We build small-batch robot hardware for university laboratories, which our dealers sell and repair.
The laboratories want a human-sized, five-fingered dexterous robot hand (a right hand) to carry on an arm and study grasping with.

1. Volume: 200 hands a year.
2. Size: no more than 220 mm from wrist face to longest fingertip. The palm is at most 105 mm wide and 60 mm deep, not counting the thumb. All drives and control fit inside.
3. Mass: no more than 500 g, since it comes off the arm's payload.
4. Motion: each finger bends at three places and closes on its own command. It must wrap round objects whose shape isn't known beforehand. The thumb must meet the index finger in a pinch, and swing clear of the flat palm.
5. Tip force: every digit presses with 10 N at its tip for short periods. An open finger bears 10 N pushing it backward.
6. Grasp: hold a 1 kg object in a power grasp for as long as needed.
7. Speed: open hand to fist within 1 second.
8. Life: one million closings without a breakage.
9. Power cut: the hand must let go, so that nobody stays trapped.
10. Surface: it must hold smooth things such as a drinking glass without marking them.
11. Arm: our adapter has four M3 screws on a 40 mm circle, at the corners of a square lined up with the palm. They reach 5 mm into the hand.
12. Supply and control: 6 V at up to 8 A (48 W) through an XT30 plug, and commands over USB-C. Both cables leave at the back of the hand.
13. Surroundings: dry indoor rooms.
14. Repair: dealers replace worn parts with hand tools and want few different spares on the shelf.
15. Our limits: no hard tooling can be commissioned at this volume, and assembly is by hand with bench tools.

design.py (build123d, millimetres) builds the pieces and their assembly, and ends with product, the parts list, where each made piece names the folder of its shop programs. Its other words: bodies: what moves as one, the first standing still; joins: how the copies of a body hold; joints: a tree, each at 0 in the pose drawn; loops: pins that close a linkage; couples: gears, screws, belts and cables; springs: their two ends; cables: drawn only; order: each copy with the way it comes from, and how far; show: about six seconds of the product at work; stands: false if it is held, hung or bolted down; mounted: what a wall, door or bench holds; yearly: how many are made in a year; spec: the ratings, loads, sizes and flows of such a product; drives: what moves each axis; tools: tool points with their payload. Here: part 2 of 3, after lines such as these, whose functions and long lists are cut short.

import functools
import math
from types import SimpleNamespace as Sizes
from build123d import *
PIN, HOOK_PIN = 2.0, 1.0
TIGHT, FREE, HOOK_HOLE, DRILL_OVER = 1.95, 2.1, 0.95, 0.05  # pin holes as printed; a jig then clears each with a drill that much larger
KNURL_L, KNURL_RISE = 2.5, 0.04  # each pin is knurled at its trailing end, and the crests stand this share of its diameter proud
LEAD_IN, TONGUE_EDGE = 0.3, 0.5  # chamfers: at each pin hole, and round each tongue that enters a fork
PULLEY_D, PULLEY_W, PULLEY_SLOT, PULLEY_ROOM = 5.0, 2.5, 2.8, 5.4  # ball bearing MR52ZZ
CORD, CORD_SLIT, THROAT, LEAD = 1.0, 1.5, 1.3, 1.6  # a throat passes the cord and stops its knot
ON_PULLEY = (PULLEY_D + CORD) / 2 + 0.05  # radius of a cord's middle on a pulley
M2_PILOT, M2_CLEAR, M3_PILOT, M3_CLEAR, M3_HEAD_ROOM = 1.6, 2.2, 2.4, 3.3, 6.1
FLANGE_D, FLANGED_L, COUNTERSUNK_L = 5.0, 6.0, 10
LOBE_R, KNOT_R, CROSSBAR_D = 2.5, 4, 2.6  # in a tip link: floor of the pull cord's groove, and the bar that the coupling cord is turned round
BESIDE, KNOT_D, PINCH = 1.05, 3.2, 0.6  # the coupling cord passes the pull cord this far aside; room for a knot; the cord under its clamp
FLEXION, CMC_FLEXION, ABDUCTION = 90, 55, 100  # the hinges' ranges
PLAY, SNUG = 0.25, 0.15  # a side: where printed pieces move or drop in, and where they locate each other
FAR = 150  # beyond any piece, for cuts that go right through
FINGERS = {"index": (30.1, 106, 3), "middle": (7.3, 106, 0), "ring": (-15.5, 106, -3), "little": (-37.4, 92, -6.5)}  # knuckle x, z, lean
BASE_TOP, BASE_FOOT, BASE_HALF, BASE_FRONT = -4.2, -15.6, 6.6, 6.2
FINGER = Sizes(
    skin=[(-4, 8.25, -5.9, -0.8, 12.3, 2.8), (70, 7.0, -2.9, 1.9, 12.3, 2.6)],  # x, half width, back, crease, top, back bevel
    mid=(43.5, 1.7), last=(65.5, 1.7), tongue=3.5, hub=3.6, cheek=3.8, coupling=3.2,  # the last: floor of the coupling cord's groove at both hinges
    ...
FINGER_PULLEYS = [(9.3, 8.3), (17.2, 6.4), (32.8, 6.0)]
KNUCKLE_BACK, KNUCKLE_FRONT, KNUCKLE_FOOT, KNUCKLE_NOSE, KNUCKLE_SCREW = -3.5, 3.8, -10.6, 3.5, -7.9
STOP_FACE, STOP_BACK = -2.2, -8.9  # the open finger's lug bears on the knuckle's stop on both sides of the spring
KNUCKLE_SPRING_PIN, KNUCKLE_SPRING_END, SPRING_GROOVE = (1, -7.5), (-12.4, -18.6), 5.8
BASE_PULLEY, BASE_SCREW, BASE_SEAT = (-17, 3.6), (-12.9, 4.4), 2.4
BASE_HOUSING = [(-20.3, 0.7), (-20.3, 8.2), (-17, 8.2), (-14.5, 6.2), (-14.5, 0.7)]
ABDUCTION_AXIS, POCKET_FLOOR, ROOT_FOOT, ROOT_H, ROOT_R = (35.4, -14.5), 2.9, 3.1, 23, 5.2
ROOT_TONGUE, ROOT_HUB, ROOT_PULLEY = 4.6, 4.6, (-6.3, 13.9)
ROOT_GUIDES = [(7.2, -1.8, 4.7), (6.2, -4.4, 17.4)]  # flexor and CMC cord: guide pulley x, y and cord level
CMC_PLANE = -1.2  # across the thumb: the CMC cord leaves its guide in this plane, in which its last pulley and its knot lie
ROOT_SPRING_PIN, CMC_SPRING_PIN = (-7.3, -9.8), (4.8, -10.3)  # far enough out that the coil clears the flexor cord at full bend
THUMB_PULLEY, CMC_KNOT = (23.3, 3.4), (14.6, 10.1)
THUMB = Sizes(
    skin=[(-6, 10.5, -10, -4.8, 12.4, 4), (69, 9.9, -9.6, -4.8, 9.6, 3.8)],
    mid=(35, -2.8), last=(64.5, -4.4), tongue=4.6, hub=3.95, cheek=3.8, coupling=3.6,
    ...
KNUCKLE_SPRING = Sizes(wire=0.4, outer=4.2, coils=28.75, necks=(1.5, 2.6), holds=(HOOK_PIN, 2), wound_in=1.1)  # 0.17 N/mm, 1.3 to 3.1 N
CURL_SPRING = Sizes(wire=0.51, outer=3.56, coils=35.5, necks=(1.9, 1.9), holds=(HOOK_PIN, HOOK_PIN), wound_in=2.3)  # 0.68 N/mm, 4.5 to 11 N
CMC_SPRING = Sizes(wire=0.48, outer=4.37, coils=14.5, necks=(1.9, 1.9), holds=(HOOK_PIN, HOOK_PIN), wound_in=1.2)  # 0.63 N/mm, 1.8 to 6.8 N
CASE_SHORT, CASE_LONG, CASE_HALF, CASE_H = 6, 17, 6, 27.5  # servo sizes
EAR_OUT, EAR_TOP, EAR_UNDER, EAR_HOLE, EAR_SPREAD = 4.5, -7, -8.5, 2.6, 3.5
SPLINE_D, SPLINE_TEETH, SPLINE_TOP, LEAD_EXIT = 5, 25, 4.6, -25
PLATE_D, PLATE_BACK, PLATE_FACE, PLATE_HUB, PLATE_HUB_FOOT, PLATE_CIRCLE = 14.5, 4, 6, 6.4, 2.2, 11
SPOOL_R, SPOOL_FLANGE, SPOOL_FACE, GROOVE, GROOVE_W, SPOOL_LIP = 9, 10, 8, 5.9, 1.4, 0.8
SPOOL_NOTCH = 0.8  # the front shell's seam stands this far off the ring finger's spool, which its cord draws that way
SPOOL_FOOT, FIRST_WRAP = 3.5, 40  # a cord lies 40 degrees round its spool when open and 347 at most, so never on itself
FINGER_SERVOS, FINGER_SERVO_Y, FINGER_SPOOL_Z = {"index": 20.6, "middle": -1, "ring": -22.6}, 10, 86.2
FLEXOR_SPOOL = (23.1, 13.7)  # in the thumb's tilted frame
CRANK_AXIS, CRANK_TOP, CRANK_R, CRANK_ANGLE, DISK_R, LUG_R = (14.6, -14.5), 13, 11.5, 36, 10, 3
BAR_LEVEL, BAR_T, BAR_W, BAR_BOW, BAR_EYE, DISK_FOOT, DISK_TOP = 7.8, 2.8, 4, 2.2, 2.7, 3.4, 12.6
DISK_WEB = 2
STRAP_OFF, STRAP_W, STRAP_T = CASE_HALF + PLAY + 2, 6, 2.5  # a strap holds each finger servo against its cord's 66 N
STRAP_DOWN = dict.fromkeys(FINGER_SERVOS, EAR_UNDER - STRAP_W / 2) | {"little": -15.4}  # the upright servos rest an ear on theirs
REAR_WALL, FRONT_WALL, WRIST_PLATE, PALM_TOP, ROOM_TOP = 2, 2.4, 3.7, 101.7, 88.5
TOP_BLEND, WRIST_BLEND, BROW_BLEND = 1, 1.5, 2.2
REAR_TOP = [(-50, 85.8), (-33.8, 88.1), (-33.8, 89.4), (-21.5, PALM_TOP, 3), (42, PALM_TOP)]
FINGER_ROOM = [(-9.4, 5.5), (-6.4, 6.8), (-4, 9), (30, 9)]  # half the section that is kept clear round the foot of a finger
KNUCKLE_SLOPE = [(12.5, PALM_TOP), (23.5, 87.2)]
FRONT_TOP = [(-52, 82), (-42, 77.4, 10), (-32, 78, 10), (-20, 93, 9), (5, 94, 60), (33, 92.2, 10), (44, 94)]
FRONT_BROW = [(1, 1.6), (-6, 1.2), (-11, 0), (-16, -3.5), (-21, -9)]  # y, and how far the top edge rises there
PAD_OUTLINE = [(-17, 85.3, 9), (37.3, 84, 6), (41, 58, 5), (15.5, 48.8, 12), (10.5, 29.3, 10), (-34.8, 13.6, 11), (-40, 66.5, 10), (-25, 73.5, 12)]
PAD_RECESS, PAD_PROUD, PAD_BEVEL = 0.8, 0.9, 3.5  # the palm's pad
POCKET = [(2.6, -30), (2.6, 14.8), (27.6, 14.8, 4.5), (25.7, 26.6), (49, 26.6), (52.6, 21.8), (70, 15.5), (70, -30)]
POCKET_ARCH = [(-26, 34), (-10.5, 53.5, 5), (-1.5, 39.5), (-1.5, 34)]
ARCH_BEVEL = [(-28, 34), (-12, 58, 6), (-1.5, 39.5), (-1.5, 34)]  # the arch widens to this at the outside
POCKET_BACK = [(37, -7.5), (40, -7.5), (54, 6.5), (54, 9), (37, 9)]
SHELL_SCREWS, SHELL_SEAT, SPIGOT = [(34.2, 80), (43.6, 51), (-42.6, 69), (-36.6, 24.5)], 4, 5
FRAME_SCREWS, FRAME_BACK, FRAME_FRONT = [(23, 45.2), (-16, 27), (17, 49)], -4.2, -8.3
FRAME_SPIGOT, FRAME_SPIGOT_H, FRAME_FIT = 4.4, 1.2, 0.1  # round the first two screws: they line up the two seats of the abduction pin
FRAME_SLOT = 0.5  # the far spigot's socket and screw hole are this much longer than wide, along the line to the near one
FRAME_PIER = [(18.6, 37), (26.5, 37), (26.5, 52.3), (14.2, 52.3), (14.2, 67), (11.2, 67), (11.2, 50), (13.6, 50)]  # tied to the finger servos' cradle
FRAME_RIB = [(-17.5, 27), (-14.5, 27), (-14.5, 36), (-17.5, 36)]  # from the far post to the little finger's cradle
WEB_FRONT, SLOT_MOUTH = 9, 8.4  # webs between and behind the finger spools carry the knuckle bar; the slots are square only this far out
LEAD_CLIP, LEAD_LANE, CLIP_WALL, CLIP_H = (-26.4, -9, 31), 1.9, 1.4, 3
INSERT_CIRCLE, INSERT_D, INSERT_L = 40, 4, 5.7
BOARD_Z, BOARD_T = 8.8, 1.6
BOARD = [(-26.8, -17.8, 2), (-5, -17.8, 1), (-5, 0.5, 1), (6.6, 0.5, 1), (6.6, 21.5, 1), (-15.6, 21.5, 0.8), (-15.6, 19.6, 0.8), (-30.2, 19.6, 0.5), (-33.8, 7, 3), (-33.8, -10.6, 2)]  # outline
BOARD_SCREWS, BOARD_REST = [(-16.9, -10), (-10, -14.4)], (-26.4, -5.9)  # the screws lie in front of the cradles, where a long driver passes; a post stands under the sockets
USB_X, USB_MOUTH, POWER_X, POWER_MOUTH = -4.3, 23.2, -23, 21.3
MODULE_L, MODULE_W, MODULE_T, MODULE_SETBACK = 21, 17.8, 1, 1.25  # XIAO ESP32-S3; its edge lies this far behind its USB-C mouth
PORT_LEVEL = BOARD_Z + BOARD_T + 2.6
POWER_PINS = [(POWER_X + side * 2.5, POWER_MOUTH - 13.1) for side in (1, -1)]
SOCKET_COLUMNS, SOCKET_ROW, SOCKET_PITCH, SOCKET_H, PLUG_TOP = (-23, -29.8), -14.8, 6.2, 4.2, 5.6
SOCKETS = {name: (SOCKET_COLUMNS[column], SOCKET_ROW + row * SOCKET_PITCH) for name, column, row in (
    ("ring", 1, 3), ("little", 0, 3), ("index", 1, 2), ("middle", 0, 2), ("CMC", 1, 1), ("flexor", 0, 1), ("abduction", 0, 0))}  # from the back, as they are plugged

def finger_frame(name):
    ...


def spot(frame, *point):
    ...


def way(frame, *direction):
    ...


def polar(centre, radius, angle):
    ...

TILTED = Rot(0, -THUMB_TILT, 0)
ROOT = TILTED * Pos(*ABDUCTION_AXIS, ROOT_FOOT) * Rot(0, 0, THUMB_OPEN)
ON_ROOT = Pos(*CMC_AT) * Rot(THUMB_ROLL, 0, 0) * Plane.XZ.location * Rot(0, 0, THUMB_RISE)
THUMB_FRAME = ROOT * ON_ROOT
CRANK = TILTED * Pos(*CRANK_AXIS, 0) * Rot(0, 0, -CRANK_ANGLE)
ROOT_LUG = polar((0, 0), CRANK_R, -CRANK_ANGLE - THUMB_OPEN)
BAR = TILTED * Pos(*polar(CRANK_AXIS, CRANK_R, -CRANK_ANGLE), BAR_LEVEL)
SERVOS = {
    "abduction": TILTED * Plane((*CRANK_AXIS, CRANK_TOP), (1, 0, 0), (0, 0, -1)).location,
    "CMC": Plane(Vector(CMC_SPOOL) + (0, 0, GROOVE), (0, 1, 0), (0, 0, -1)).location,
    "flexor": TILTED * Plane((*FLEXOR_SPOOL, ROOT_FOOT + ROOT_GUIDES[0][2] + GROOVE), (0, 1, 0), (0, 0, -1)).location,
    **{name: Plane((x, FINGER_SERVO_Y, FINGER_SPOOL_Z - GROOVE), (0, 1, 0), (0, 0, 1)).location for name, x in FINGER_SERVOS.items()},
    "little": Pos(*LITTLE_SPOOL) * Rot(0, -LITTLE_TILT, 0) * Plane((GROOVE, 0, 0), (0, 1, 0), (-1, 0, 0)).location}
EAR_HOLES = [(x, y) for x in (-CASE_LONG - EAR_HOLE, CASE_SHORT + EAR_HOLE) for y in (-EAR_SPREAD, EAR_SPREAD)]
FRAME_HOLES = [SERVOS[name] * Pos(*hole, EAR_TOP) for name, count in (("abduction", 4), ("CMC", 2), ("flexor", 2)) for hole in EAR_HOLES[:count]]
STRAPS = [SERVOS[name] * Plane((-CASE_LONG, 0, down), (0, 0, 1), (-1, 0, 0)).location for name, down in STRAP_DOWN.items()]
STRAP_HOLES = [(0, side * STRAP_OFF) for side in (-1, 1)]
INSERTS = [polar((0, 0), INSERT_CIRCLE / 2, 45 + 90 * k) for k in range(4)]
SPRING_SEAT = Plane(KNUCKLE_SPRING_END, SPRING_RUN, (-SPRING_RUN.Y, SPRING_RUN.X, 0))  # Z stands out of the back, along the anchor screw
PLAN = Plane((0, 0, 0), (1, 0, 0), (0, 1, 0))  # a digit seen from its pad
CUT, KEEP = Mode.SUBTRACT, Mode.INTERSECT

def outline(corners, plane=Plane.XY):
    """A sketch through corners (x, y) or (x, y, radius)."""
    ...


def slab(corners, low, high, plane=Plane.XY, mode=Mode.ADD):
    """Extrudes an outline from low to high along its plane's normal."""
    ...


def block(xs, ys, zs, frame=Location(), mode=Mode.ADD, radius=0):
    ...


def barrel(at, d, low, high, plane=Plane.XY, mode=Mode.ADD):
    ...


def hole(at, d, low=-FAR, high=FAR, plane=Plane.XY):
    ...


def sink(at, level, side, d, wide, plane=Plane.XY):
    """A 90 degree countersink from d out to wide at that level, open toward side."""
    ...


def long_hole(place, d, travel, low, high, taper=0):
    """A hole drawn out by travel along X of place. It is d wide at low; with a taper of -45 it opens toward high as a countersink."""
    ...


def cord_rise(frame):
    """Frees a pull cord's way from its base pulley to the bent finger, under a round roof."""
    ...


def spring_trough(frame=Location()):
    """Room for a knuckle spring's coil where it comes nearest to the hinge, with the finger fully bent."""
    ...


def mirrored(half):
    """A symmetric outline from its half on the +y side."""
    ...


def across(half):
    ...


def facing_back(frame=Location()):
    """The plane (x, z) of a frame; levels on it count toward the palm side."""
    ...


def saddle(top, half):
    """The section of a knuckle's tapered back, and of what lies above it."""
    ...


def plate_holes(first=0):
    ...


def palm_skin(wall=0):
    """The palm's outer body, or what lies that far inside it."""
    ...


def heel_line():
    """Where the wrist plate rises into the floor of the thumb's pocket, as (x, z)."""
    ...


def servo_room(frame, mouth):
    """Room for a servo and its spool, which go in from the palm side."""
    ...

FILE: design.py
@functools.cache
def make_rear_shell():
    heel, front_view, tilted = heel_line(), facing_back(), Plane(TILTED)
    with BuildPart() as room:
        add(palm_skin(REAR_WALL))
        slab([*heel, (-70, 72), (-30.5, 76), (-30.5, ROOM_TOP), (70, ROOM_TOP)], *across(40), front_view, KEEP)
        # What stands in the room: cradles, posts and bosses
        top, cradle = FINGER_SPOOL_Z - GROOVE, (FINGER_SERVOS["ring"] - STRAP_OFF - 2.3, FINGER_SERVOS["index"] + STRAP_OFF + 2.3)
        block(cradle, (FINGER_SERVO_Y - CASE_LONG, 40), (top + EAR_UNDER - STRAP_W, top + EAR_TOP + 2.2), mode=CUT)
        block((cradle[0], 60), (WEB_FRONT, 40), (top + EAR_TOP, FAR), mode=CUT)
        for name in ("CMC", "flexor"):
            block((CASE_SHORT, 30), across(8), (EAR_UNDER - 3, EAR_TOP + 2.5), SERVOS[name], CUT)
        for at in SHELL_SCREWS:
            hole(at, M3_HEAD_ROOM + 2.6, -40, 0, front_view)
        hole((BASE_SCREW[0], -BASE_SCREW[1]), 5.2, -12, KNUCKLE_BACK, Plane(finger_frame("little") * PLAN.location))
        hole((0, 0), 5, -FLANGED_L - 1.4, 0, Plane(finger_frame("little") * SPRING_SEAT.location))
        block((-34, 7), (BOARD[4][1] - 1, 40), (0, BOARD_Z), mode=CUT)  # ledge under the board's ports
        block((USB_X - 7.5, USB_X + 7.5), (BOARD[4][1] + PLAY, 40), (0, PORT_LEVEL + 4.8), mode=CUT)  # wall round the USB socket
    with BuildPart() as groove:  # of a knuckle spring; the screw's flange clamps its loop on a land, beyond which the coil lies in a trough
        block((-20, 3.4), across(SPRING_GROOVE / 2), (-1, 10))
        hole((0, 0), FLANGE_D + 0.2, -2, -KNUCKLE_SPRING.wire / 2)
        barrel((0, 0), M2_PILOT, -FLANGED_L - 0.4, 1)
    with BuildPart() as shell:
        add(palm_skin())
        slab([(-50, -1), (60, -1), (60, PALM_TOP), *reversed(REAR_TOP)], *across(40), front_view, KEEP)
        slab([*KNUCKLE_SLOPE, (40, 110), (KNUCKLE_SLOPE[0][0], 110)], *across(60), Plane.YZ, CUT)
        fillet([e for e in shell.edges() if e.bounding_box().min.Z > REAR_TOP[0][1] and (e.geom_type == GeomType.BSPLINE or e.center().Y > 10)], TOP_BLEND)
        fillet(shell.edges().sort_by(Axis.Z)[0], WRIST_BLEND)
        add(room.part, mode=CUT)
        slab([*heel, (-70, FAR), (70, FAR)], 0, 40, front_view, CUT)
        # Fittings that reach past the seam
        block(cradle, (FINGER_SERVO_Y - CASE_LONG, 1), (top + EAR_UNDER - STRAP_W, top + EAR_UNDER - 0.2))
        with BuildPart(mode=Mode.PRIVATE) as fittings:
            block((-CASE_LONG, 30), across(STRAP_OFF + 2.3), (STRAP_DOWN["little"] - STRAP_W / 2, EAR_TOP + 2.2), SERVOS["little"])
            slab(POCKET_BACK, 0, 13, tilted)
            barrel(FRAME_SCREWS[1], 6.6, -40, -FRAME_BACK, front_view)
            for support in (FRAME_PIER, FRAME_RIB):
                slab(support, -40, -FRAME_BACK, front_view)
            add(palm_skin(1), mode=KEEP)
        add(fittings.part)
        for at in FRAME_SCREWS[:2]:
            barrel(at, FRAME_SPIGOT, 0, FRAME_SPIGOT_H - FRAME_BACK, front_view)
        for at, d in zip((*BOARD_SCREWS, BOARD_REST), (5, 5, 3)):
            barrel(at, d, 1, BOARD_Z)
        for at in INSERTS:
            barrel(at, 2 * INSERT_D, 1, INSERT_L + (2.3 if at[0] < 0 else 0.8))  # those on the thumb's side lie in the heel
            hole(at, INSERT_D, -1, INSERT_L + (0.9 if at[0] < 0 else 0.6))  # blind, so that no screw from the arm reaches the board
        for at in BOARD_SCREWS:
            hole(at, M2_PILOT, BOARD_Z - FLANGED_L, BOARD_Z + 1)
        for name in SERVOS:
            if name != "abduction":
                servo_room(SERVOS[name], SLOT_MOUTH if name in FINGER_SERVOS else 0)
        for strap in STRAPS:
            for at in STRAP_HOLES:
                hole(at, M2_PILOT, STRAP_T - COUNTERSUNK_L - 1.2, 1, Plane(strap))
        for at in FRAME_SCREWS:
            hole(at, M2_PILOT, -FRAME_BACK - 8, 10, front_view)
        # Finger seats, with the groove and anchor of each knuckle spring
        for name in FINGERS:
            frame = finger_frame(name)
            plan, seat = Plane(frame * PLAN.location), Plane(frame * SPRING_SEAT.location)
            slab(mirrored(FINGER_ROOM), BASE_TOP - 0.05, 20, Plane(frame * Plane.YZ.location), CUT)
            block((BASE_TOP - 0.6, BASE_TOP), (STOP_BACK, KNUCKLE_BACK), across(FINGER.tongue), frame)  # the knuckle's stop lies on this land
            block((BASE_FOOT - 2.6, KNUCKLE_FOOT + 0.5 + SNUG), (KNUCKLE_BACK, 20), across(BASE_HALF + SNUG), frame, CUT)
            slab(saddle(20, BASE_HALF + SNUG), KNUCKLE_FOOT, 0, Plane(frame * Plane.YZ.location), CUT)
            hole((KNUCKLE_SCREW, 0), M3_CLEAR, -30, 0, plan)
            hole((KNUCKLE_SCREW, 0), M3_HEAD_ROOM - 0.2, -30, KNUCKLE_BACK - 3.2, plan)
            for side in (-1, 1):
                hole((BASE_SCREW[0], side * BASE_SCREW[1]), M2_PILOT, BASE_SEAT - 11, 0, plan)
            add(seat.location * groove.part, mode=CUT)
            spring_trough(frame)
        block((BASE_TOP - 1.5, 0), (-8.4, 0), (4, 9), finger_frame("little"), CUT)  # open over the ring finger's spool, where no wall fits
        # Thumb pocket
        corner = POCKET_BACK[2]
        loft([outline([(POCKET_BACK[1][0] + shift, -40), (POCKET_BACK[1][0] + shift, POCKET_BACK[1][1]), (corner[0] + shift + 6, corner[1] + 6), (80, corner[1] + 6), (80, -40)], tilted.offset(level))
              for level, shift in ((POCKET_FLOOR - 4.5, 8.5), (POCKET_FLOOR + 1, 0), (13, 2), (21, 9))], ruled=True, mode=CUT)
        block((ABDUCTION_AXIS[0] + 9.6, 60), (-30, -5), (-1, 5), TILTED, CUT)  # the root's spring lug swings past here
        hole(CRANK_AXIS, 2 * (CRANK_R + 1.5), POCKET_FLOOR - 0.4, POCKET_FLOOR + 1, tilted)
        hole(ABDUCTION_AXIS, TIGHT, -30, 5, tilted)
        hole(ABDUCTION_AXIS, 5, -30, 0, tilted)
        sink(ABDUCTION_AXIS, 0, -1, TIGHT, TIGHT + 2 * LEAD_IN, tilted)
        # Shell screws and ports
        for k, at in enumerate(SHELL_SCREWS):
            hole(at, M3_CLEAR, -40, 1, front_view)
            hole(at, M3_HEAD_ROOM, -40, -SHELL_SEAT, front_view)
            if k in (0, 3):
                hole(at, SPIGOT + 2 * PLAY, -1.3, 1, front_view)
        slab([(x + math.copysign(PLAY, x + 12), y + PLAY) for x, y, *_ in BOARD], BOARD_Z, BOARD_Z + BOARD_T + PLAY, mode=CUT)
        block((USB_X - 6.3, USB_X + 6.3), (PORT_LEVEL - 3.6, PORT_LEVEL + 3.6), (-40, -USB_MOUTH + 0.1), front_view.location, CUT, 2)  # USB-C plug body 12.35 x 6.5
        block((USB_X - MODULE_W / 2 - PLAY, USB_X + MODULE_W / 2 + PLAY), (15, USB_MOUTH - MODULE_SETBACK + PLAY), (BOARD_Z + BOARD_T, BOARD_Z + BOARD_T + MODULE_T + PLAY), mode=CUT)  # the controller's edge
        block((USB_X - 4.7, USB_X + 4.7), (PORT_LEVEL - 1.8, PORT_LEVEL + 1.8), (-40, -15), front_view.location, CUT, 1.5)
        block((POWER_X - 5.5, POWER_X + 5.5), (PORT_LEVEL - 2.9, PORT_LEVEL + 2.9), (-40, -12), front_view.location, CUT)  # XT30, 10.2 x 5.2
    return shell.part


@functools.cache
def palm_pad_bed():
    return palm_skin(PAD_RECESS)


@functools.cache
def make_front_shell():
    front_view = facing_back()
    with BuildPart() as recess:
        slab(PAD_OUTLINE, 2, 40, front_view)
        add(palm_pad_bed(), mode=CUT)
    with BuildPart() as room:
        add(palm_skin(FRONT_WALL))
        brow(-FRONT_WALL - 0.4)
        for at in SHELL_SCREWS:
            hole(at, 6.4, -1, 40, front_view)
        block((POCKET[0][0] - 1.8, POCKET[0][0] + 1), (-40, -9), (0, CRANK_TOP - 0.5), TILTED, CUT)  # end wall of the thumb's pocket
    with BuildPart() as shell:
        add(palm_skin())
        block(across(60), (-40, 0), (WRIST_PLATE + 0.15, FAR), mode=KEEP)
        brow(0)
        outside = shell.faces().filter_by(GeomType.BSPLINE).sort_by(SortBy.AREA)[-2:]
        fillet([e for e in outside.edges() if e.bounding_box().min.Z > 70], BROW_BLEND)
        add(room.part, mode=CUT)
        add(recess.part, mode=CUT)
        slab(POCKET, *across(40), facing_back(TILTED), CUT)
        loft([outline(arch, Plane.YZ.offset(x)) for arch, x in ((POCKET_ARCH, 34), (POCKET_ARCH, 42.6), (ARCH_BEVEL, 47.5))], ruled=True, mode=CUT)
        for name in FINGERS:
            frame = finger_frame(name)
            slab([(x + math.copysign(0.4, x - BASE_PULLEY[0]), y + 0.5 if y > BASE_PULLEY[1] else -2) for x, y in BASE_HOUSING], *across(5.3), Plane(frame), CUT)
            block((BASE_FOOT - 0.3, 10), (-2, BASE_FRONT + 0.2), across(BASE_HALF + 0.2), frame, CUT)
            slab(mirrored([(-13.6, 4.5, 5), (-8, 8.4), (10, 8.4)]), 0, 30, Plane(frame * PLAN.location), CUT)  # scallop for the bent finger
            cord_rise(frame)
        hole((0, 0), 2 * (SPOOL_FLANGE + SPOOL_NOTCH), SPOOL_FOOT, SPOOL_FACE + PLAY, Plane(SERVOS["ring"]))
        for k, at in enumerate(SHELL_SCREWS):
            if k in (0, 3):
                barrel(at, SPIGOT, -1, 1, front_view)  # spigots locate the shells
            hole(at, M3_PILOT, -2, 7, front_view)
    return shell.part


def brow(rise):
    """Keeps what lies under the front shell's top edge, which rolls down toward the palm."""
    with BuildPart() as under:
        loft([outline([(x, z + rise + up, *r) for x, z, *r in FRONT_TOP] + [(60, 96 + rise + up), (60, -5), (-60, -5), (-60, 82 + rise + up)], facing_back().offset(-y)) for y, up in FRONT_BROW])
        block(across(59), (-40, FRONT_BROW[-1][0] + 0.5), (-4, 66))
        block((-30, 45), (-40, FRONT_BROW[-1][0] + 0.5), (60, 80))
    add(under.part, mode=KEEP)


@functools.cache
def palm_pad_dome():
    with BuildPart() as dome:
        with BuildSketch(facing_back().offset(2)):
            add(outline(PAD_OUTLINE))
            offset(amount=-0.2)
        extrude(amount=38)
        add(palm_skin(-PAD_PROUD), mode=KEEP)
        crown = dome.faces().filter_by(GeomType.BSPLINE).sort_by(Axis.X)[0]
        chamfer(crown.edges().sort_by(Axis.X)[0], PAD_BEVEL, PAD_PROUD - 0.1, reference=crown)  # runs on round the whole rim
    return dome.part


@functools.cache
def make_palm_pad():
    with BuildPart() as pad:
        add(palm_pad_dome())
        add(palm_pad_bed(), mode=CUT)
    return pad.part


@functools.cache
def make_servo_frame():
    """Carries the three thumb servos and the top of the abduction pin"""
    tilted, front_view = Plane(TILTED), facing_back()
    (a, y), ear, top = CRANK_AXIS, CRANK_TOP - EAR_UNDER, ROOT_FOOT + ROOT_H + 0.3
    with BuildPart() as frame:
        block((a - CASE_LONG - 5.2, a + CASE_SHORT + 5.2), (y - CASE_HALF - 1.6, FRAME_BACK), (ear, ear + 6.5), TILTED, radius=1.5)
        block((-CASE_LONG - 4.8, -CASE_LONG - PLAY), across(CASE_HALF), (EAR_UNDER - 6.5, EAR_UNDER), SERVOS["flexor"])
        slab([(-CASE_LONG - PLAY, -CASE_HALF), (-CASE_LONG - PLAY, CASE_HALF), (-CASE_LONG - 5.2, CASE_HALF, 2.6), (-CASE_LONG - 5.2, -CASE_HALF)], EAR_UNDER - 6.5, EAR_UNDER, Plane(SERVOS["CMC"]))
        block((a + CASE_SHORT, a + CASE_SHORT + 5), (y - 4, FRAME_BACK), (ear + 6, top + 5), TILTED)
        slab([(a + CASE_SHORT, y - 4), (ABDUCTION_AXIS[0] + 2.8, y - 4, 3), (ABDUCTION_AXIS[0] + 2.8, FRAME_FRONT), (a + CASE_SHORT, FRAME_FRONT)], top, top + 5, tilted)
        x2, z2 = FRAME_SCREWS[1]
        slab([(13, 37), (26, 41.2), (26, 46.5), (28, 46.5), (28, 51.5), (13, 51.5, 2)], -FRAME_FRONT, 13.2, front_view)
        slab([(13, 36), (26, 40.8), (26, 52.3), (13, 52.3, 2)], -FRAME_BACK, 9, front_view)  # lies on the shell's pier
        slab([(13, 37), (24, 41), (18, 45), (13, 45)], 13, -y + 4, front_view)  # gusset over the pin's arm
        slab([(x2 - 3.6, z2 - 3, 3), (x2 + 1.5, z2 - 8), (x2 + 9, z2 - 5), (x2 + 3, z2 + 5.5), (x2 - 3.6, z2 + 5.5)], -FRAME_BACK, -FRAME_FRONT, front_view)
        # A slit clip gathers the leads above their sockets, and keeps them from the seam and the little finger's spool
        clip, inside = Pos(*LEAD_CLIP), (LEAD_LANE + 0.3, 1.5 * LEAD_LANE + 0.3)
        block((0, x2 - 3 - LEAD_CLIP[0]), (FRAME_FRONT - LEAD_CLIP[1], FRAME_BACK - LEAD_CLIP[1] - 0.6), across(CLIP_H / 2), clip)
        block(across(inside[0] + CLIP_WALL), across(inside[1] + CLIP_WALL), across(CLIP_H / 2), clip, radius=2)
        block(across(inside[0]), across(inside[1]), across(CLIP_H), clip, CUT, 0.8)
        block(across(0.6), (-8, 0), across(CLIP_H), clip, CUT)
        # Back wall of the thumb's pocket, with a slot for the flexor cord
        block((2.8, 36.5), (-3, -1.4), (POCKET_FLOOR + 0.3, CRANK_TOP + 0.4), TILTED)
        block((2.8, FLEXOR_SPOOL[0] - CASE_HALF - 0.4), (FRAME_BACK - 1, -1.4), (CRANK_TOP + 0.2, ear + 3), TILTED)
        block((15, 34), (-5, 0), (6.2, 9.8), TILTED, CUT)
        for name in ("abduction", "CMC", "flexor"):
            block((-CASE_LONG - PLAY, CASE_SHORT + PLAY), across(CASE_HALF + PLAY), (-CASE_H - 0.3, 0.3), SERVOS[name], CUT)
            block((-CASE_LONG - EAR_OUT - 2 * PLAY, CASE_SHORT + EAR_OUT + PLAY), across(CASE_HALF + PLAY), (EAR_UNDER, 0), SERVOS[name], CUT)
        for place in FRAME_HOLES:
            hole((0, 0), M2_PILOT, -FLANGED_L - 1, 0, Plane(place))
        (near, far, third), socket, floor = FRAME_SCREWS, FRAME_SPIGOT + 2 * FRAME_FIT, FRAME_SPIGOT_H + SNUG - FRAME_BACK
        for at in (near, third):
            hole(at, M2_CLEAR, plane=front_view)
            sink(at, -FRAME_FRONT, 1, M2_CLEAR - 0.2, 4, front_view)
            hole(at, 4.4, -FRAME_FRONT, 40, front_view)
        # The near spigot places the frame in a round socket; the far one lies in a slot, and only keeps it from turning
        hole(near, socket, 0, floor, front_view)
        sink(near, -FRAME_BACK, -1, socket, socket + 2 * LEAD_IN, front_view)
        slotted = front_view.location * Plane(far, Vector(near) - Vector(far), (0, 0, 1)).location
        long_hole(slotted, socket, FRAME_SLOT, 0, floor)
        long_hole(slotted * Rot(180, 0, 0), socket, FRAME_SLOT, FRAME_BACK - LEAD_IN, FRAME_BACK + 0.2, taper=-45)
        long_hole(slotted, M2_CLEAR, FRAME_SLOT, 0, -FRAME_FRONT)
        long_hole(slotted, M2_CLEAR - 0.2, FRAME_SLOT, -FRAME_FRONT - 1, -FRAME_FRONT + 0.2, taper=-45)
        hole(ABDUCTION_AXIS, FREE, top - 1, top + 15, tilted)  # the pin is tight in the shell only
        sink(ABDUCTION_AXIS, top, -1, FREE, FREE + 1, tilted)
    return frame.part


@functools.cache
def make_servo_strap():
    """Its screws lie flush, since the abduction servo stands close in front of the little finger's strap"""
    with BuildPart() as strap:
        block(across(STRAP_W / 2), across(STRAP_OFF + 2.3), (0, STRAP_T), radius=2)
        for at in STRAP_HOLES:
            hole(at, M2_CLEAR)
            sink(at, STRAP_T, 1, M2_CLEAR - 0.2, 4)
    return strap.part


@functools.cache
def make_board():
    with BuildPart() as board:
        slab(BOARD, 0, BOARD_T)
        for at in BOARD_SCREWS:
            hole(at, M2_CLEAR)
        for at in POWER_PINS:
            hole(at, 1.9)
    return board.part


# ================================================================ springs and bought parts
def hook_reach(sizes):
    """From the middle of the pin or screw at each end to the middle of the wire that lies round it."""
    return [(d + sizes.wire) / 2 for d in sizes.holds]


def hooked(start, end, sizes):
    """The ends of a spring whose hooks lie round the pins at start and end."""
    run, (first, second) = (Vector(end) - Vector(start)).normalized(), hook_reach(sizes)
    return Vector(start) - run * first, Vector(end) + run * second


def free_length(sizes):
    return (sizes.coils + 1) * sizes.wire + sum(sizes.necks) + sum(hook_reach(sizes))


SPRING_ENDS = {
    "Knuckle spring": hooked(KNUCKLE_SPRING_PIN, KNUCKLE_SPRING_END, KNUCKLE_SPRING),
    "Curl spring": hooked(FINGER.spring_pin, FINGER.spring_lug, CURL_SPRING),
    "CMC spring": hooked(ROOT_SPRING_PIN, CMC_SPRING_PIN, CMC_SPRING)}
FITTED = {name: (end - start).length for name, (start, end) in SPRING_ENDS.items()}


def coil(sizes, length):
    with BuildPart() as spring:
        barrel((0, 0), sizes.outer, 0, length)
        hole((0, 0), sizes.outer - 2 * sizes.wire)
    return spring.part


def make_knuckle_spring():
    return coil(KNUCKLE_SPRING, FITTED["Knuckle spring"])


def make_curl_spring():
    return coil(CURL_SPRING, FITTED["Curl spring"])


def make_cmc_spring():
    return coil(CMC_SPRING, FITTED["CMC spring"])


def turned(profile):
    revolve(outline(profile, Plane.XZ), Axis.Z)


def make_pin(d, length):
    edge, point = d / 10, d / 5  # its point finds a pulley that lies off centre in its nest
    with BuildPart() as pin:
        turned([(0, 0), (d / 2 - point, 0), (d / 2, point + 0.1), (d / 2, length - edge), (d / 2 - edge, length), (0, length)])
        slab([polar((0, 0), d * (0.5 + KNURL_RISE * (1 - 2 * (k % 2))), 18 * k) for k in range(20)], length - KNURL_L, length - edge)
    return pin.part


def make_pulley():
    bore, outer, half = PIN / 2, PULLEY_D / 2, PULLEY_W / 2
    with BuildPart() as bearing:
        turned(mirrored([(bore, half), (bore + 0.45, half), (bore + 0.45, half - 0.15), (outer - 0.45, half - 0.15), (outer - 0.45, half), (outer - 0.1, half), (outer, half - 0.1)]))
    return bearing.part


def screw(d, length, head, key):
    """head: its outline from the shank outward and up to the top; key: across the flats of its recess."""
    with BuildPart() as part:
        turned([(0, -length), (d / 2 - 0.3, -length), (d / 2, -length + 0.4), *head, (0, head[-1][1])])
        slab([polar((0, 0), key / math.sqrt(3), 60 * k) for k in range(6)], head[-1][1] - 0.9, 5, mode=CUT)
    return part.part


def make_flanged_screw():
    return screw(2, FLANGED_L, [(1, 0), (FLANGE_D / 2, 0), (FLANGE_D / 2, 0.45), (1.75, 0.5), (1.7, 1.5, 0.7), (0.95, 1.6)], 1.3)


def make_countersunk_screw():
    return screw(2, COUNTERSUNK_L, [(1, -1), (1.9, -0.1), (1.9, 0)], 1.3)


def make_shell_screw():
    return screw(3, 10, [(1.5, 0), (2.75, 0), (2.7, 2, 1.2), (1.3, 2.2)], 2)


def make_plate_screw():
    return screw(2, 4, [(1, 0), (2, 0), (2, 0.7), (1.2, 1.6)], 1.3)


def make_spline_screw():
    return screw(2.3, 5, [(1.15, 0), (2.1, 0), (2.1, 0.7), (1.3, 1.5)], 1.5)


def make_insert():
    with BuildPart() as insert:
        barrel((0, 0), INSERT_D, -INSERT_L, 0)
        hole((0, 0), 3)
    return insert.part


def make_servo_case():
    with BuildPart() as case:
        block((-CASE_LONG, CASE_SHORT), across(CASE_HALF), (-CASE_H, 0), radius=0.8)
        block((-CASE_LONG - EAR_OUT, CASE_SHORT + EAR_OUT), across(CASE_HALF), (EAR_UNDER, EAR_TOP), radius=2)
        for at in EAR_HOLES:
            hole(at, M2_CLEAR)
        hole((0, 0), SPLINE_D + 0.1, -4, 1)
        hole((0, LEAD_EXIT), LEAD + 0.4, -CASE_LONG - 1, -CASE_LONG + 1.5, Plane.YZ)
    return case.part


def spline(extra):
    return [polar((0, 0), SPLINE_D / 2 + extra - 0.25 * (k % 2), 180 * k / SPLINE_TEETH) for k in range(2 * SPLINE_TEETH)]


def make_servo_output():
    with BuildPart() as shaft:
        barrel((0, 0), SPLINE_D, -4, 1.5)
        slab(spline(-0.01), 1.5, SPLINE_TOP)
        hole((0, 0), 2.3, -0.5, FAR)
    return shaft.part


def make_servo_plate():
    with BuildPart() as plate:
        barrel((0, 0), PLATE_D, PLATE_BACK, PLATE_FACE)
        barrel((0, 0), PLATE_HUB, PLATE_HUB_FOOT, PLATE_FACE)
        slab(spline(0.01), 0, SPLINE_TOP, mode=CUT)
        hole((0, 0), 2.5)
        for at in plate_holes() + plate_holes(60):
            hole(at, 2)
    return plate.part


def make_controller():
    """XIAO ESP32-S3, from the middle of its USB-C mouth (8.9 x 3.2) at the level of its underside."""
    with BuildPart() as module:
        block(across(MODULE_W / 2), (-MODULE_SETBACK - MODULE_L, -MODULE_SETBACK), (0, MODULE_T), radius=1.8)
        block(across(6.2), (-19.5, -9), (1, 3))
        block(across(4.45), (1, 4.2), (0, 7.3), facing_back().location, radius=1.3)
        block(across(4.15), (1.35, 3.85), (-1, 6), facing_back().location, CUT, 1.1)
        block(across(3.3), (2.25, 2.95), (1.2, 6), facing_back().location)
    return module.part


def make_power_plug():
    """XT30PW-M, 10.2 x 5.2, from the middle of its mouth at the level of its underside."""
    with BuildPart() as plug:
        block(across(5.1), (-13, 0), (0, 5.2))
        block(across(4.4), (-6.5, 1), (0.6, 4.6), mode=CUT)
        for x in across(2.5):
            barrel((x, 2.6), 2, 0.8, 7, facing_back())
    return plug.part


def make_socket():
    with BuildPart() as socket:
        block(across(2.75), across(1.6), (0, SOCKET_H))
        block(across(2.35), across(1.2), (1, FAR), mode=CUT)
        block(across(1.2), (0, 2), (1, FAR), mode=CUT)  # keyway
    return socket.part


def make_lead_plug():
    with BuildPart() as plug:
        block(across(2.36), across(1.21), (1, PLUG_TOP))
        block(across(1.15), (0, 1.55), (1, PLUG_TOP))  # key
    return plug.part


# ================================================================ where each copy goes, what holds it, and in which order
PLACES, BODIES, JOINS, JOINTS, SPRINGS, COUPLES, DRIVES, ORDER, PADS = {}, {"palm": []}, [], [], [], [], [], [], []
ALONG, PADWARD, BACKWARD = (1, 0, 0), (0, 1, 0), (0, -1, 0)
FROM_PALM = (0, -1, 0)

def put(steps, piece, place, body, coming=None, travel=15, held=()):
    """Places a copy on a body, and adds the step that brings it there."""
    PLACES.setdefault(piece, []).append(place)
    copy = f"{piece}-{len(PLACES[piece])}"
    BODIES.setdefault(body, []).append(copy)
    JOINS.extend([copy, *join] for join in held)
    steps.append({"put": [copy], "from": tuple(coming), "travel": travel} if coming else {"put": [copy]})
    return copy


def put_group(steps, name, group, coming, travel):
    steps += [{"group": name, "steps": group}, {"put": ["@" + name], "from": tuple(coming), "travel": travel}]


def put_screw(steps, piece, place, body="palm"):
    return put(steps, piece, place, body, way(place, 0, 0, 1), 12)


def put_pin(steps, d, length, place, body, link, side=1):
    """Presses a pin, centred on place, into link; its knurl goes in last."""
    return put(steps, f"Pin {d:g}x{length}", place * Rot(90 - 90 * side, 0, 0) * Pos(0, 0, -length / 2), body, way(place, 0, 0, side), length + 12, [(link, "press")])


def put_pulley(steps, place, body, link, coming):
    put(steps, "Pulley", place, body, way(place, *coming), 18)
    put_pin(steps, PIN, 10, place, body, link)


def put_spring(steps, piece, frame, ends, bodies, coming, lies_in=0, twist=0):
    start, end = (spot(frame, *p) for p in ends)
    place = Plane(start, way(frame, 0, 0, 1).cross(end - start), end - start).location * Rot(0, 0, twist)
    copy = put(steps, piece, place, bodies[lies_in], way(frame, *coming), 12)
    SPRINGS.append({"copy": copy, "from": [bodies[0], tuple(start)], "to": [bodies[1], tuple(start + (end - start).normalized() * FITTED[piece])]})


def hinge(name, on, moves, place, travel=None, sense=1):
    JOINTS.append({"name": name, "type": "hinge", "on": on, "moves": moves, "at": tuple(place.position), "axis": tuple(way(place, 0, 0, sense))} | ({"range": [0, travel]} if travel else {}))


def curling_links(steps, digit, frame, name, first, pieces, pin_length, hinges):
    """The two outer links of a digit, with their pins, spring and cord clamp."""
    bodies = [f"{name} {link}" for link in ("first link", "second link", "tip")]
    second = put(steps, pieces[0], frame, bodies[1], way(frame, *BACKWARD), 25)
    put_pin(steps, PIN, pin_length, frame * Pos(*digit.mid), bodies[1], second)
    tip = put(steps, pieces[1], frame, bodies[2], way(frame, *ALONG), 15)
    put_pin(steps, PIN, pin_length, frame * Pos(*digit.last), bodies[1], second)
    put_pin(steps, HOOK_PIN, 10, frame * Pos(*digit.spring_pin), bodies[0], first)
    put_pin(steps, HOOK_PIN, 10, frame * Pos(*digit.spring_lug), bodies[1], second)
    put_spring(steps, "Curl spring", frame, hooked(digit.spring_pin, digit.spring_lug, CURL_SPRING), bodies, BACKWARD)
    put_screw(steps, "Flanged screw", frame * Pos(*digit.clamp) * Rot(90, 0, 0) * Pos(0, 0, PINCH), bodies[2])
    put(PADS, pieces[2], frame, bodies[2], way(frame, *PADWARD), 20, [(tip, "glue")])
    hinge(hinges[0], bodies[0], bodies[1], frame * Pos(*digit.mid), FLEXION)
    hinge(hinges[1], bodies[1], bodies[2], frame * Pos(*digit.last), FLEXION)
    COUPLES.append({"follows": hinges[1], "drive": hinges[0], "ratio": 1, "cable": True})


STALL, STEADY, FREE_SPEED = 0.59, 0.15, 660  # a servo's N m, N m and degrees a second
# Cord that closes a knuckle, a finger's two outer hinges, the thumb's root, and its two outer hinges
KNUCKLE_STROKE, CURL_STROKE, CMC_STROKE, FLEXOR_STROKE = 21, 27.2, 11.2, 33.2
# The least arm that each cord has in its range: at an open knuckle, at the bent thumb root, and at the thumb's two bent outer hinges together
LEAST_ARM = dict.fromkeys(FINGERS, 9.5) | {"CMC": 10, "flexor": 10.6}


def spool_ratio(stroke, travel):
    """Spool degrees to one of the hinge. A cord's arm changes as its hinge bends (9.5 to 15.4 mm at a knuckle), and this is the mean"""
    return math.degrees(stroke / SPOOL_R) / travel


# Where the cord leaves each spool, the spool's winding sense, the hinge that it closes first, and the ratio.
# The little finger's cord leaves the back of its spool, so that it comes up more steeply than it ever leaves its base pulley.
KNUCKLE_RATIO, CURL_RATIO = spool_ratio(KNUCKLE_STROKE, FLEXION), spool_ratio(CURL_STROKE, FLEXION)
WINDS = {name: (-90, 1, f"{name} MCP", KNUCKLE_RATIO) for name in FINGER_SERVOS} | {
    "little": (-47, 1, "little MCP", KNUCKLE_RATIO),
    "CMC": (-90, 1, "thumb CMC", spool_ratio(CMC_STROKE, CMC_FLEXION)),
    "flexor": (90, -1, "thumb MCP", spool_ratio(FLEXOR_STROKE, FLEXION))}
# Both thumb cords cross the abduction pin, and the flexor the CMC pin too, each on an arm of 3 mm. The controller winds that in or out,
CROSSES = {"CMC": "thumb abduction", "flexor": "thumb CMC"}
LEAVING = {name: SERVOS[name] * Rot(0, 0, WINDS[name][0]) for name in WINDS}
TURNED = {name: LEAVING[name] * Rot(0, 0, WINDS[name][1] * FIRST_WRAP) for name in WINDS} | {"abduction": SERVOS["abduction"] * Rot(0, 0, CRANK_ANGLE)}
ROTOR = {name: f"{name} spool" if name in WINDS else "crank" for name in SERVOS}


def put_servo(steps, name, coming=None):
    case = put(steps, "Servo", SERVOS[name], "palm", coming, 35)
    output = put([], "Servo output", TURNED[name], ROTOR[name])
    steps[-1]["put"].append(output)
    joint, ratio = WINDS[name][2:] if name in WINDS else ("thumb abduction", 1)
    gain = LEAST_ARM[name] / SPOOL_R if name in WINDS else 1
    # Each rating is the least torque over that hinge's range, and each speed the mean. The thumb's MCP counts with its IP, which the coupling cord ties to it.
    # At stall, less its spring, a fingertip gives 7.3 N when open, 10 N from 40 degrees and 11.9 N at 90, and the thumb 7 to 8 N; a quarter of that lasts.
    DRIVES.append({"joint": joint, "by": [case, output], "rated": round(STEADY * gain, 2), "peak": round(STALL * gain, 2), "speed": round(FREE_SPEED / ratio)}
                  | ({"with": CROSSES[name]} if name in CROSSES else {}))


def put_spool(steps, name):
    """The screws that go into the plate and the spline take threadlocker, here and on the abduction disks."""
    place, out = TURNED[name], way(SERVOS[name], 0, 0, 1)
    put(steps, "Servo plate", place, ROTOR[name], out, 8)
    put_screw(steps, "Spline screw", place * Pos(0, 0, PLATE_FACE), ROTOR[name])
    put(steps, "Spool", place, ROTOR[name], out, 8)
    for at in plate_holes(60):
        put_screw(steps, "Plate screw", place * Pos(*at, SPOOL_FACE), ROTOR[name])
    hinge(ROTOR[name], "palm", ROTOR[name], place * Pos(0, 0, GROOVE), sense=WINDS[name][1])


def wind(name):
    COUPLES.append({"follows": ROTOR[name], "drive": WINDS[name][2], "ratio": round(WINDS[name][3], 3), "cable": True})


def fit_palm():
    shell, parts, on_board = put(ORDER, "Rear shell", Location(), "palm"), [], Pos(0, 0, BOARD_Z + BOARD_T)
    for at in INSERTS:
        put(ORDER, "Insert", Pos(*at, 0) * Rot(180, 0, 0), "palm", (0, 0, -1), 8, [(shell, "press")])  # melted in, not pressed cold
    board = put(parts, "Board", Pos(0, 0, BOARD_Z), "palm")
    put(parts, "Controller", on_board * Pos(USB_X, USB_MOUTH), "palm", (0, 0, 1), held=[(board, "solder")])
    put(parts, "Power plug", on_board * Pos(POWER_X, POWER_MOUTH), "palm", (0, 0, 1), held=[(board, "solder")])
    for at in SOCKETS.values():
        put(parts, "Socket", on_board * Pos(*at), "palm", (0, 0, 1), held=[(board, "solder")])
    put_group(ORDER, "board", parts, FROM_PALM, 55)
    for at in BOARD_SCREWS:
        put_screw(ORDER, "Flanged screw", on_board * Pos(*at))
    for name in FINGERS:
        winch = []
        put_servo(winch, name)
        put_spool(winch, name)
        put_group(ORDER, f"{name} winch", winch, FROM_PALM, 45)
    for strap in STRAPS:
        put(ORDER, "Servo strap", strap, "palm", FROM_PALM, 25)
        for at in STRAP_HOLES:
            put_screw(ORDER, "Countersunk screw", strap * Pos(*at, STRAP_T))


def fit_thumb_drives():
    steps, crank, up = [], [], way(TILTED, 0, 0, 1)
    put(steps, "Servo frame", Location(), "palm")
    put_servo(steps, "abduction", -up)
    for name in ("CMC", "flexor"):
        put_servo(steps, name, (0, 1, 0))
    for place in FRAME_HOLES:
        put_screw(steps, "Flanged screw", place)
    for name in ("CMC", "flexor"):
        put_spool(steps, name)
    put(crank, "Servo plate", TURNED["abduction"], "crank")
    upper = put(crank, "Upper disk", CRANK, "crank", up)
    for at in plate_holes():
        put_screw(crank, "Plate screw", CRANK * Pos(*at, CRANK_TOP - PLATE_BACK + DISK_WEB), "crank")
    put(crank, "Lower disk", CRANK, "crank", -up)
    for at in plate_holes(60):
        put_screw(crank, "Plate screw", CRANK * Pos(*at, CRANK_TOP - PLATE_FACE - DISK_WEB) * Rot(180, 0, 0), "crank")
    put(crank, "Link bar", BAR, "link bar", FROM_PALM)
    put_pin(crank, PIN, 10, BAR * Pos(0, 0, 0.3), "crank", upper)
    put_group(steps, "crank", crank, -up, 12)
    put_screw(steps, "Spline screw", TURNED["abduction"] * Pos(0, 0, PLATE_FACE), "crank")
    put_group(ORDER, "thumb drives", steps, FROM_PALM, 55)
    for x, z in FRAME_SCREWS:
        put_screw(ORDER, "Countersunk screw", Pos(x, FRAME_FRONT, z) * Rot(90, 0, 0))
    hinge("crank", "palm", "crank", CRANK * Pos(0, 0, BAR_LEVEL), sense=-1)
    hinge("link bar", "crank", "link bar", BAR)


def plug_in():
    """With all servos in place. The back row comes first, so that the open palm lies before each plug; its lead is then laid in the frame's clip."""
    for k, at in enumerate(SOCKETS.values(), 1):
        put(ORDER, "Lead plug", Pos(*at, BOARD_Z + BOARD_T), "palm", (0, 0, 1), 6, [(f"Socket-{k}", "press")])  # held by its friction latch


def put_in_nest(place):
    """A pulley of the abduction pin goes in when the thumb is in the palm, and is held against its nest while the pin comes up through it."""
    put(ORDER, "Pulley", place, "thumb root")
    beside = way(place, -ROOT_R + 1, 0, 0)
    ORDER[-1] |= {"path": [tuple(beside), tuple(way(place, 0, -25, 0))], "aside": {"Link bar-1": tuple(way(TILTED, 0, -25, 0))}}


def fit_thumb():
    steps, frame, first_body = [], THUMB_FRAME, "thumb first link"
    root = put(steps, "Thumb root", ROOT, "thumb root")
    for (x, y, level), (middle, side) in zip(ROOT_GUIDES, ((5, -1), (ROOT_H - 5, 1))):
        put(steps, "Pulley", ROOT * Pos(x, y, level), "thumb root", way(ROOT, 0, 1, 0))
        put_pin(steps, PIN, 10, ROOT * Pos(x, y, middle), "thumb root", root, side)
    put(steps, "Pulley", frame * Pos(*ROOT_PULLEY, CMC_PLANE), "thumb root", way(frame, 1, 1, 0))
    put_pin(steps, PIN, 10, frame * Pos(*ROOT_PULLEY, ROOT_TONGUE - 5), "thumb root", root)  # flush on the side that swings up to the front shell
    put_pin(steps, HOOK_PIN, 10, frame * Pos(*ROOT_SPRING_PIN), "thumb root", root)
    first = put(steps, "Thumb first link", frame, first_body, way(frame, *ALONG), 15)
    put(steps, "Pulley", frame, "thumb root", way(frame, *BACKWARD), 18)
    put_pin(steps, PIN, 20, frame, first_body, first)
    put_pulley(steps, frame * Pos(*THUMB_PULLEY), first_body, first, BACKWARD)
    hinge("thumb abduction", "palm", "thumb root", ROOT * Pos(0, 0, ROOT_H / 2), ABDUCTION, -1)
    hinge("thumb CMC", "thumb root", first_body, frame, CMC_FLEXION)
    JOINTS[-1]["after"] = {"thumb abduction": 25}  # swung right back, the thumb lies against the side of the palm at about 45 degrees
    curling_links(steps, THUMB, frame, "thumb", first, ("Thumb second link", "Thumb tip", "Thumb pad"), 20, ("thumb MCP", "thumb IP"))
    put_pin(steps, HOOK_PIN, 10, frame * Pos(*CMC_SPRING_PIN), first_body, first)
    put_spring(steps, "CMC spring", frame, SPRING_ENDS["CMC spring"], ("thumb root", first_body), BACKWARD)
    put_group(ORDER, "thumb", steps, way(ROOT * Rot(0, 0, -3), 1, 0, 0), 40)
    for *_, level in ROOT_GUIDES:
        put_in_nest(ROOT * Pos(0, 0, level))
    put_pin(ORDER, PIN, 30, TILTED * Pos(*ABDUCTION_AXIS, 15), "palm", "Rear shell-1", -1)
    put_pin(ORDER, PIN, 10, ROOT * Pos(*ROOT_LUG, 5), "thumb root", root, -1)
    wind("CMC")
    wind("flexor")


def fit_finger(name):
    steps, parts, frame, first_body = [], [], finger_frame(name), f"{name} first link"
    first = put(steps, "First link", frame, first_body)
    for at, coming in zip(FINGER_PULLEYS, ((-1, 0, 0), BACKWARD, BACKWARD)):
        put_pulley(steps, frame * Pos(*at), first_body, first, coming)
    put(steps, "Knuckle", frame, "palm", way(frame, -1, 0, 0))
    put_pin(steps, PIN, 14, frame, first_body, first)
    put_pin(steps, HOOK_PIN, 10, frame * Pos(*KNUCKLE_SPRING_PIN), first_body, first)
    hinge(f"{name} MCP", "palm", first_body, frame, FLEXION)
    curling_links(steps, FINGER, frame, name, first, ("Middle link", "Tip link", "Tip pad"), 14, (f"{name} PIP", f"{name} DIP"))
    put_group(ORDER, f"{name} finger", steps, FROM_PALM, 40)
    put_screw(ORDER, "Shell screw", frame * Pos(KNUCKLE_SCREW, KNUCKLE_BACK - 3.2) * Rot(90, 0, 0))
    base = put(parts, "Finger base", frame, "palm")
    put_pulley(parts, frame * Pos(*BASE_PULLEY), "palm", base, (-1, 0, 0))
    put_group(ORDER, f"{name} base", parts, FROM_PALM, 30)
    for side in (-1, 1):
        put_screw(ORDER, "Countersunk screw", frame * Pos(BASE_SCREW[0], BASE_SEAT, side * BASE_SCREW[1]) * Rot(-90, 0, 0))
    put_spring(ORDER, "Knuckle spring", frame, SPRING_ENDS["Knuckle spring"], (first_body, "palm"), SPRING_SEAT.z_dir, lies_in=1, twist=60)
    put_screw(ORDER, "Flanged screw", frame * SPRING_SEAT.location * Pos(0, 0, KNUCKLE_SPRING.wire / 2))
    put(PADS, "Link pad", frame, first_body, way(frame, *PADWARD), 20, [(first, "glue")])
    # The pull cord is a differential: the spool turns by the sum of these two couples, and the springs share its travel out.
    # A free finger bends at its knuckle first, and curls once that is at its stop or the first link meets something.
    COUPLES.append({"follows": ROTOR[name], "drive": f"{name} PIP", "ratio": round(CURL_RATIO, 3), "cable": True})
    wind(name)


def close_palm():
    """Before this each cord is drawn through its spool from the open palm, threaded and knotted at its mark; each coupling cord is bedded in
    by a full grip and clamped taut. Homing then sets each open position, and takes up what a pull cord stretches.
    The pads' glue is RTV silicone adhesive."""
    shell = put(ORDER, "Front shell", Location(), "palm", FROM_PALM, 40)
    for x, z in SHELL_SCREWS:
        put_screw(ORDER, "Shell screw", Pos(x, SHELL_SEAT, z) * Rot(-90, 0, 0))
    put(PADS, "Palm pad", Location(), "palm", FROM_PALM, 20, [(shell, "glue")])
    ORDER.extend(PADS)


fit_palm()
fit_thumb_drives()
plug_in()
fit_thumb()
for finger_name in FINGERS:
    fit_finger(finger_name)
close_palm()


# ================================================================ cords and leads
def run_over(frame, wheels, level=0):
    """Points and headings of a cord in one plane. wheels: (body, centre, radius), with + where it turns left, and 0 for a point."""
    headings = []
    for (_, a, ra), (_, b, rb) in zip(wheels, wheels[1:]):
        gap = Vector(b) - Vector(a)
        headings.append(math.degrees(math.atan2(gap.Y, gap.X) - math.asin((rb - ra) / gap.length)))
    points = []
    for (body, centre, radius), enter, leave in zip(wheels, headings[:1] + headings, headings + headings[-1:]):
        turn = (leave - enter + 180) % 360 - 180
        count = math.ceil(abs(turn) / 60) if radius and abs(turn) > 20 else 0
        for heading in [enter + turn * k / count for k in range(count + 1)] if count else [enter + turn / 2]:
            points.append(point_on(body, frame, (*polar(centre, radius, heading - 90), level), (*polar((0, 0), 1, heading), 0)))
    return points


def through_wall(points, frame, digit, name):
    """Adds the point at which a cord passes the wall of the second link."""
    along = [spot(frame.inverse(), *p[1]).X for p in points]
    k, wall = max(k for k, x in enumerate(along) if x < digit.wall[0]), sum(digit.wall) / 2
    start, run = Vector(points[k][1]), Vector(points[k + 1][1]) - Vector(points[k][1])
    return [*points[:k + 1], [f"{name} second link", tuple(start + run * (wall - along[k]) / (along[k + 1] - along[k])), tuple(run.normalized())], *points[k + 1:]]


def point_on(body, frame, point, heading):
    return [body, tuple(spot(frame, *point)), tuple(way(frame, *heading).normalized())]


def off_spool(name):
    return [point_on(ROTOR[name], LEAVING[name], (SPOOL_R, 0, GROOVE), (0, -WINDS[name][1], 0))]


def to_knot(digit, name):
    """A pull cord's way over the lobe of a tip link."""
    (x, y), down, lift = digit.lobe_arc, digit.knot[0] + 0.6, CORD / 2 + 0.05
    return [(f"{name} tip", (x, y), -LOBE_R - lift), (f"{name} tip", (down - KNOT_R, y + LOBE_R - KNOT_R), -KNOT_R - lift), (f"{name} tip", (down + lift, digit.floor + 1), 0)]


def pull_cord(name):
    first = f"{name} first link"
    wheels = [("palm", BASE_PULLEY, -ON_PULLEY), *[(first, at, side * ON_PULLEY) for at, side in zip(FINGER_PULLEYS, (-1, 1, 1))], *to_knot(FINGER, name)]
    start = spot(finger_frame(name).inverse() * LEAVING[name], SPOOL_R, 0, GROOVE)
    return off_spool(name) + run_over(finger_frame(name), [("palm", (start.X, start.Y), 0), *wheels])[1:]


def coupling_cord(digit, frame, name):
    """Crosses from hub to hub on equal radii."""
    first, tip, (x, y), arm = f"{name} first link", f"{name} tip", digit.mid, digit.coupling + CORD / 2 + 0.05
    wheels = [(first, (x - arm - 0.1, y - 1), 0), (first, digit.mid, -arm), (tip, digit.last, arm),
              (tip, digit.crossbar, -(CROSSBAR_D + CORD) / 2), (tip, (digit.clamp[0] - FLANGE_D / 2, digit.clamp[1] - CORD / 2), 0)]
    return [p for body, level in ((first, BESIDE), (tip, 0)) for p in run_over(frame, wheels, level) if p[0] == body]


def thumb_cord(name, guide, wheels, plane=0):
    """From its spool round the abduction pin and the guide, then on in a plane of the thumb."""
    x, y, level = guide
    start, aim = spot(ROOT.inverse() * LEAVING[name], SPOOL_R, 0, GROOVE), spot(ON_ROOT, wheels[0][1][0], wheels[0][1][1] - ON_PULLEY, plane)
    level_run = run_over(ROOT, [("palm", (start.X, start.Y), 0), ("thumb root", (0, 0), ON_PULLEY), ("thumb root", (x, y), -ON_PULLEY), ("thumb root", (aim.X, aim.Y), 0)], level)
    level_run[1][0] = "palm"
    off_guide = spot(ON_ROOT.inverse(), x, y + ON_PULLEY, level)
    return off_spool(name) + level_run[1:-1] + run_over(THUMB_FRAME, [("thumb root", (off_guide.X, off_guide.Y), 0), *wheels], plane)[1:]


LEAD_WAYS = {  # points and headings in the palm between each servo and the clip
    "abduction": [((-21.5, -15, 27), (-0.25, 0, -1))],
    "little": [((-9, -12, 45), (-1, 0, -0.2)), ((-19, -12.4, 41.5), (-1, 0.1, -0.5)), ((-24.4, -7.8, 37), (-0.4, 0.3, -1))],
    "flexor": [((5.6, -10.2, 49), (-0.55, -0.5, 0.7)), ((-2, -15.5, 51), (-1, -0.1, -0.1)), ((-16, -16, 46.5), (-1, 0.1, -0.45))],
    "middle": [((-8, -13.6, 54.6), (-1, 0, -0.15)), ((-19, -13.2, 50), (-1, 0.1, -0.8))],
    "CMC": [((26, -15, 62), (-1, -0.2, 0)), ((-15, -17.5, 56), (-1, 0, -0.4)), ((-26.5, -15, 44), (-0.3, 0.3, -1))],
    "index": [((14, -14, 56), (-1, -0.15, 0)), ((-15, -15.6, 54.6), (-1, 0, -0.3)), ((-26.5, -12.6, 45), (-0.3, 0.3, -1))],
    "ring": [((-25.8, -12.5, 51.5), (-0.5, 0, -1)), ((-28.4, -9.6, 43), (0, 0.4, -1))]}


def servo_lead(name):
    """The six leads from above pass the clip in the same order as their sockets stand."""
    (x, y), here, down = SOCKETS[name], Location(), (0, 0, -1)
    lane = Vector(LEAD_CLIP) + Vector(math.copysign(0.5, x - LEAD_CLIP[0]), (y - SOCKET_ROW) / SOCKET_PITCH - 2, 0) * LEAD_LANE
    ways = LEAD_WAYS[name] + [(tuple(lane), down)] * (name != "abduction") + [((x, y, BOARD_Z + BOARD_T + PLUG_TOP), down)]
    return [point_on("palm", SERVOS[name], (-CASE_LONG, 0, LEAD_EXIT), (-1, 0, 0)), *[point_on("palm", here, *p) for p in ways]]


CORDS = [
    *[through_wall(cord, finger_frame(name), FINGER, name) for name in FINGERS for cord in (pull_cord(name), coupling_cord(FINGER, finger_frame(name), name))],
    through_wall(coupling_cord(THUMB, THUMB_FRAME, "thumb"), THUMB_FRAME, THUMB, "thumb"),
    thumb_cord("CMC", ROOT_GUIDES[1], [("thumb root", ROOT_PULLEY, ON_PULLEY), ("thumb first link", CMC_KNOT, 0)], CMC_PLANE),
    through_wall(thumb_cord("flexor", ROOT_GUIDES[0], [("thumb root", (0, 0), ON_PULLEY), ("thumb first link", THUMB_PULLEY, ON_PULLEY), *to_knot(THUMB, "thumb")]), THUMB_FRAME, THUMB, "thumb")]


def copies(piece, shape):
    return [place * shape for place in PLACES[piece]]
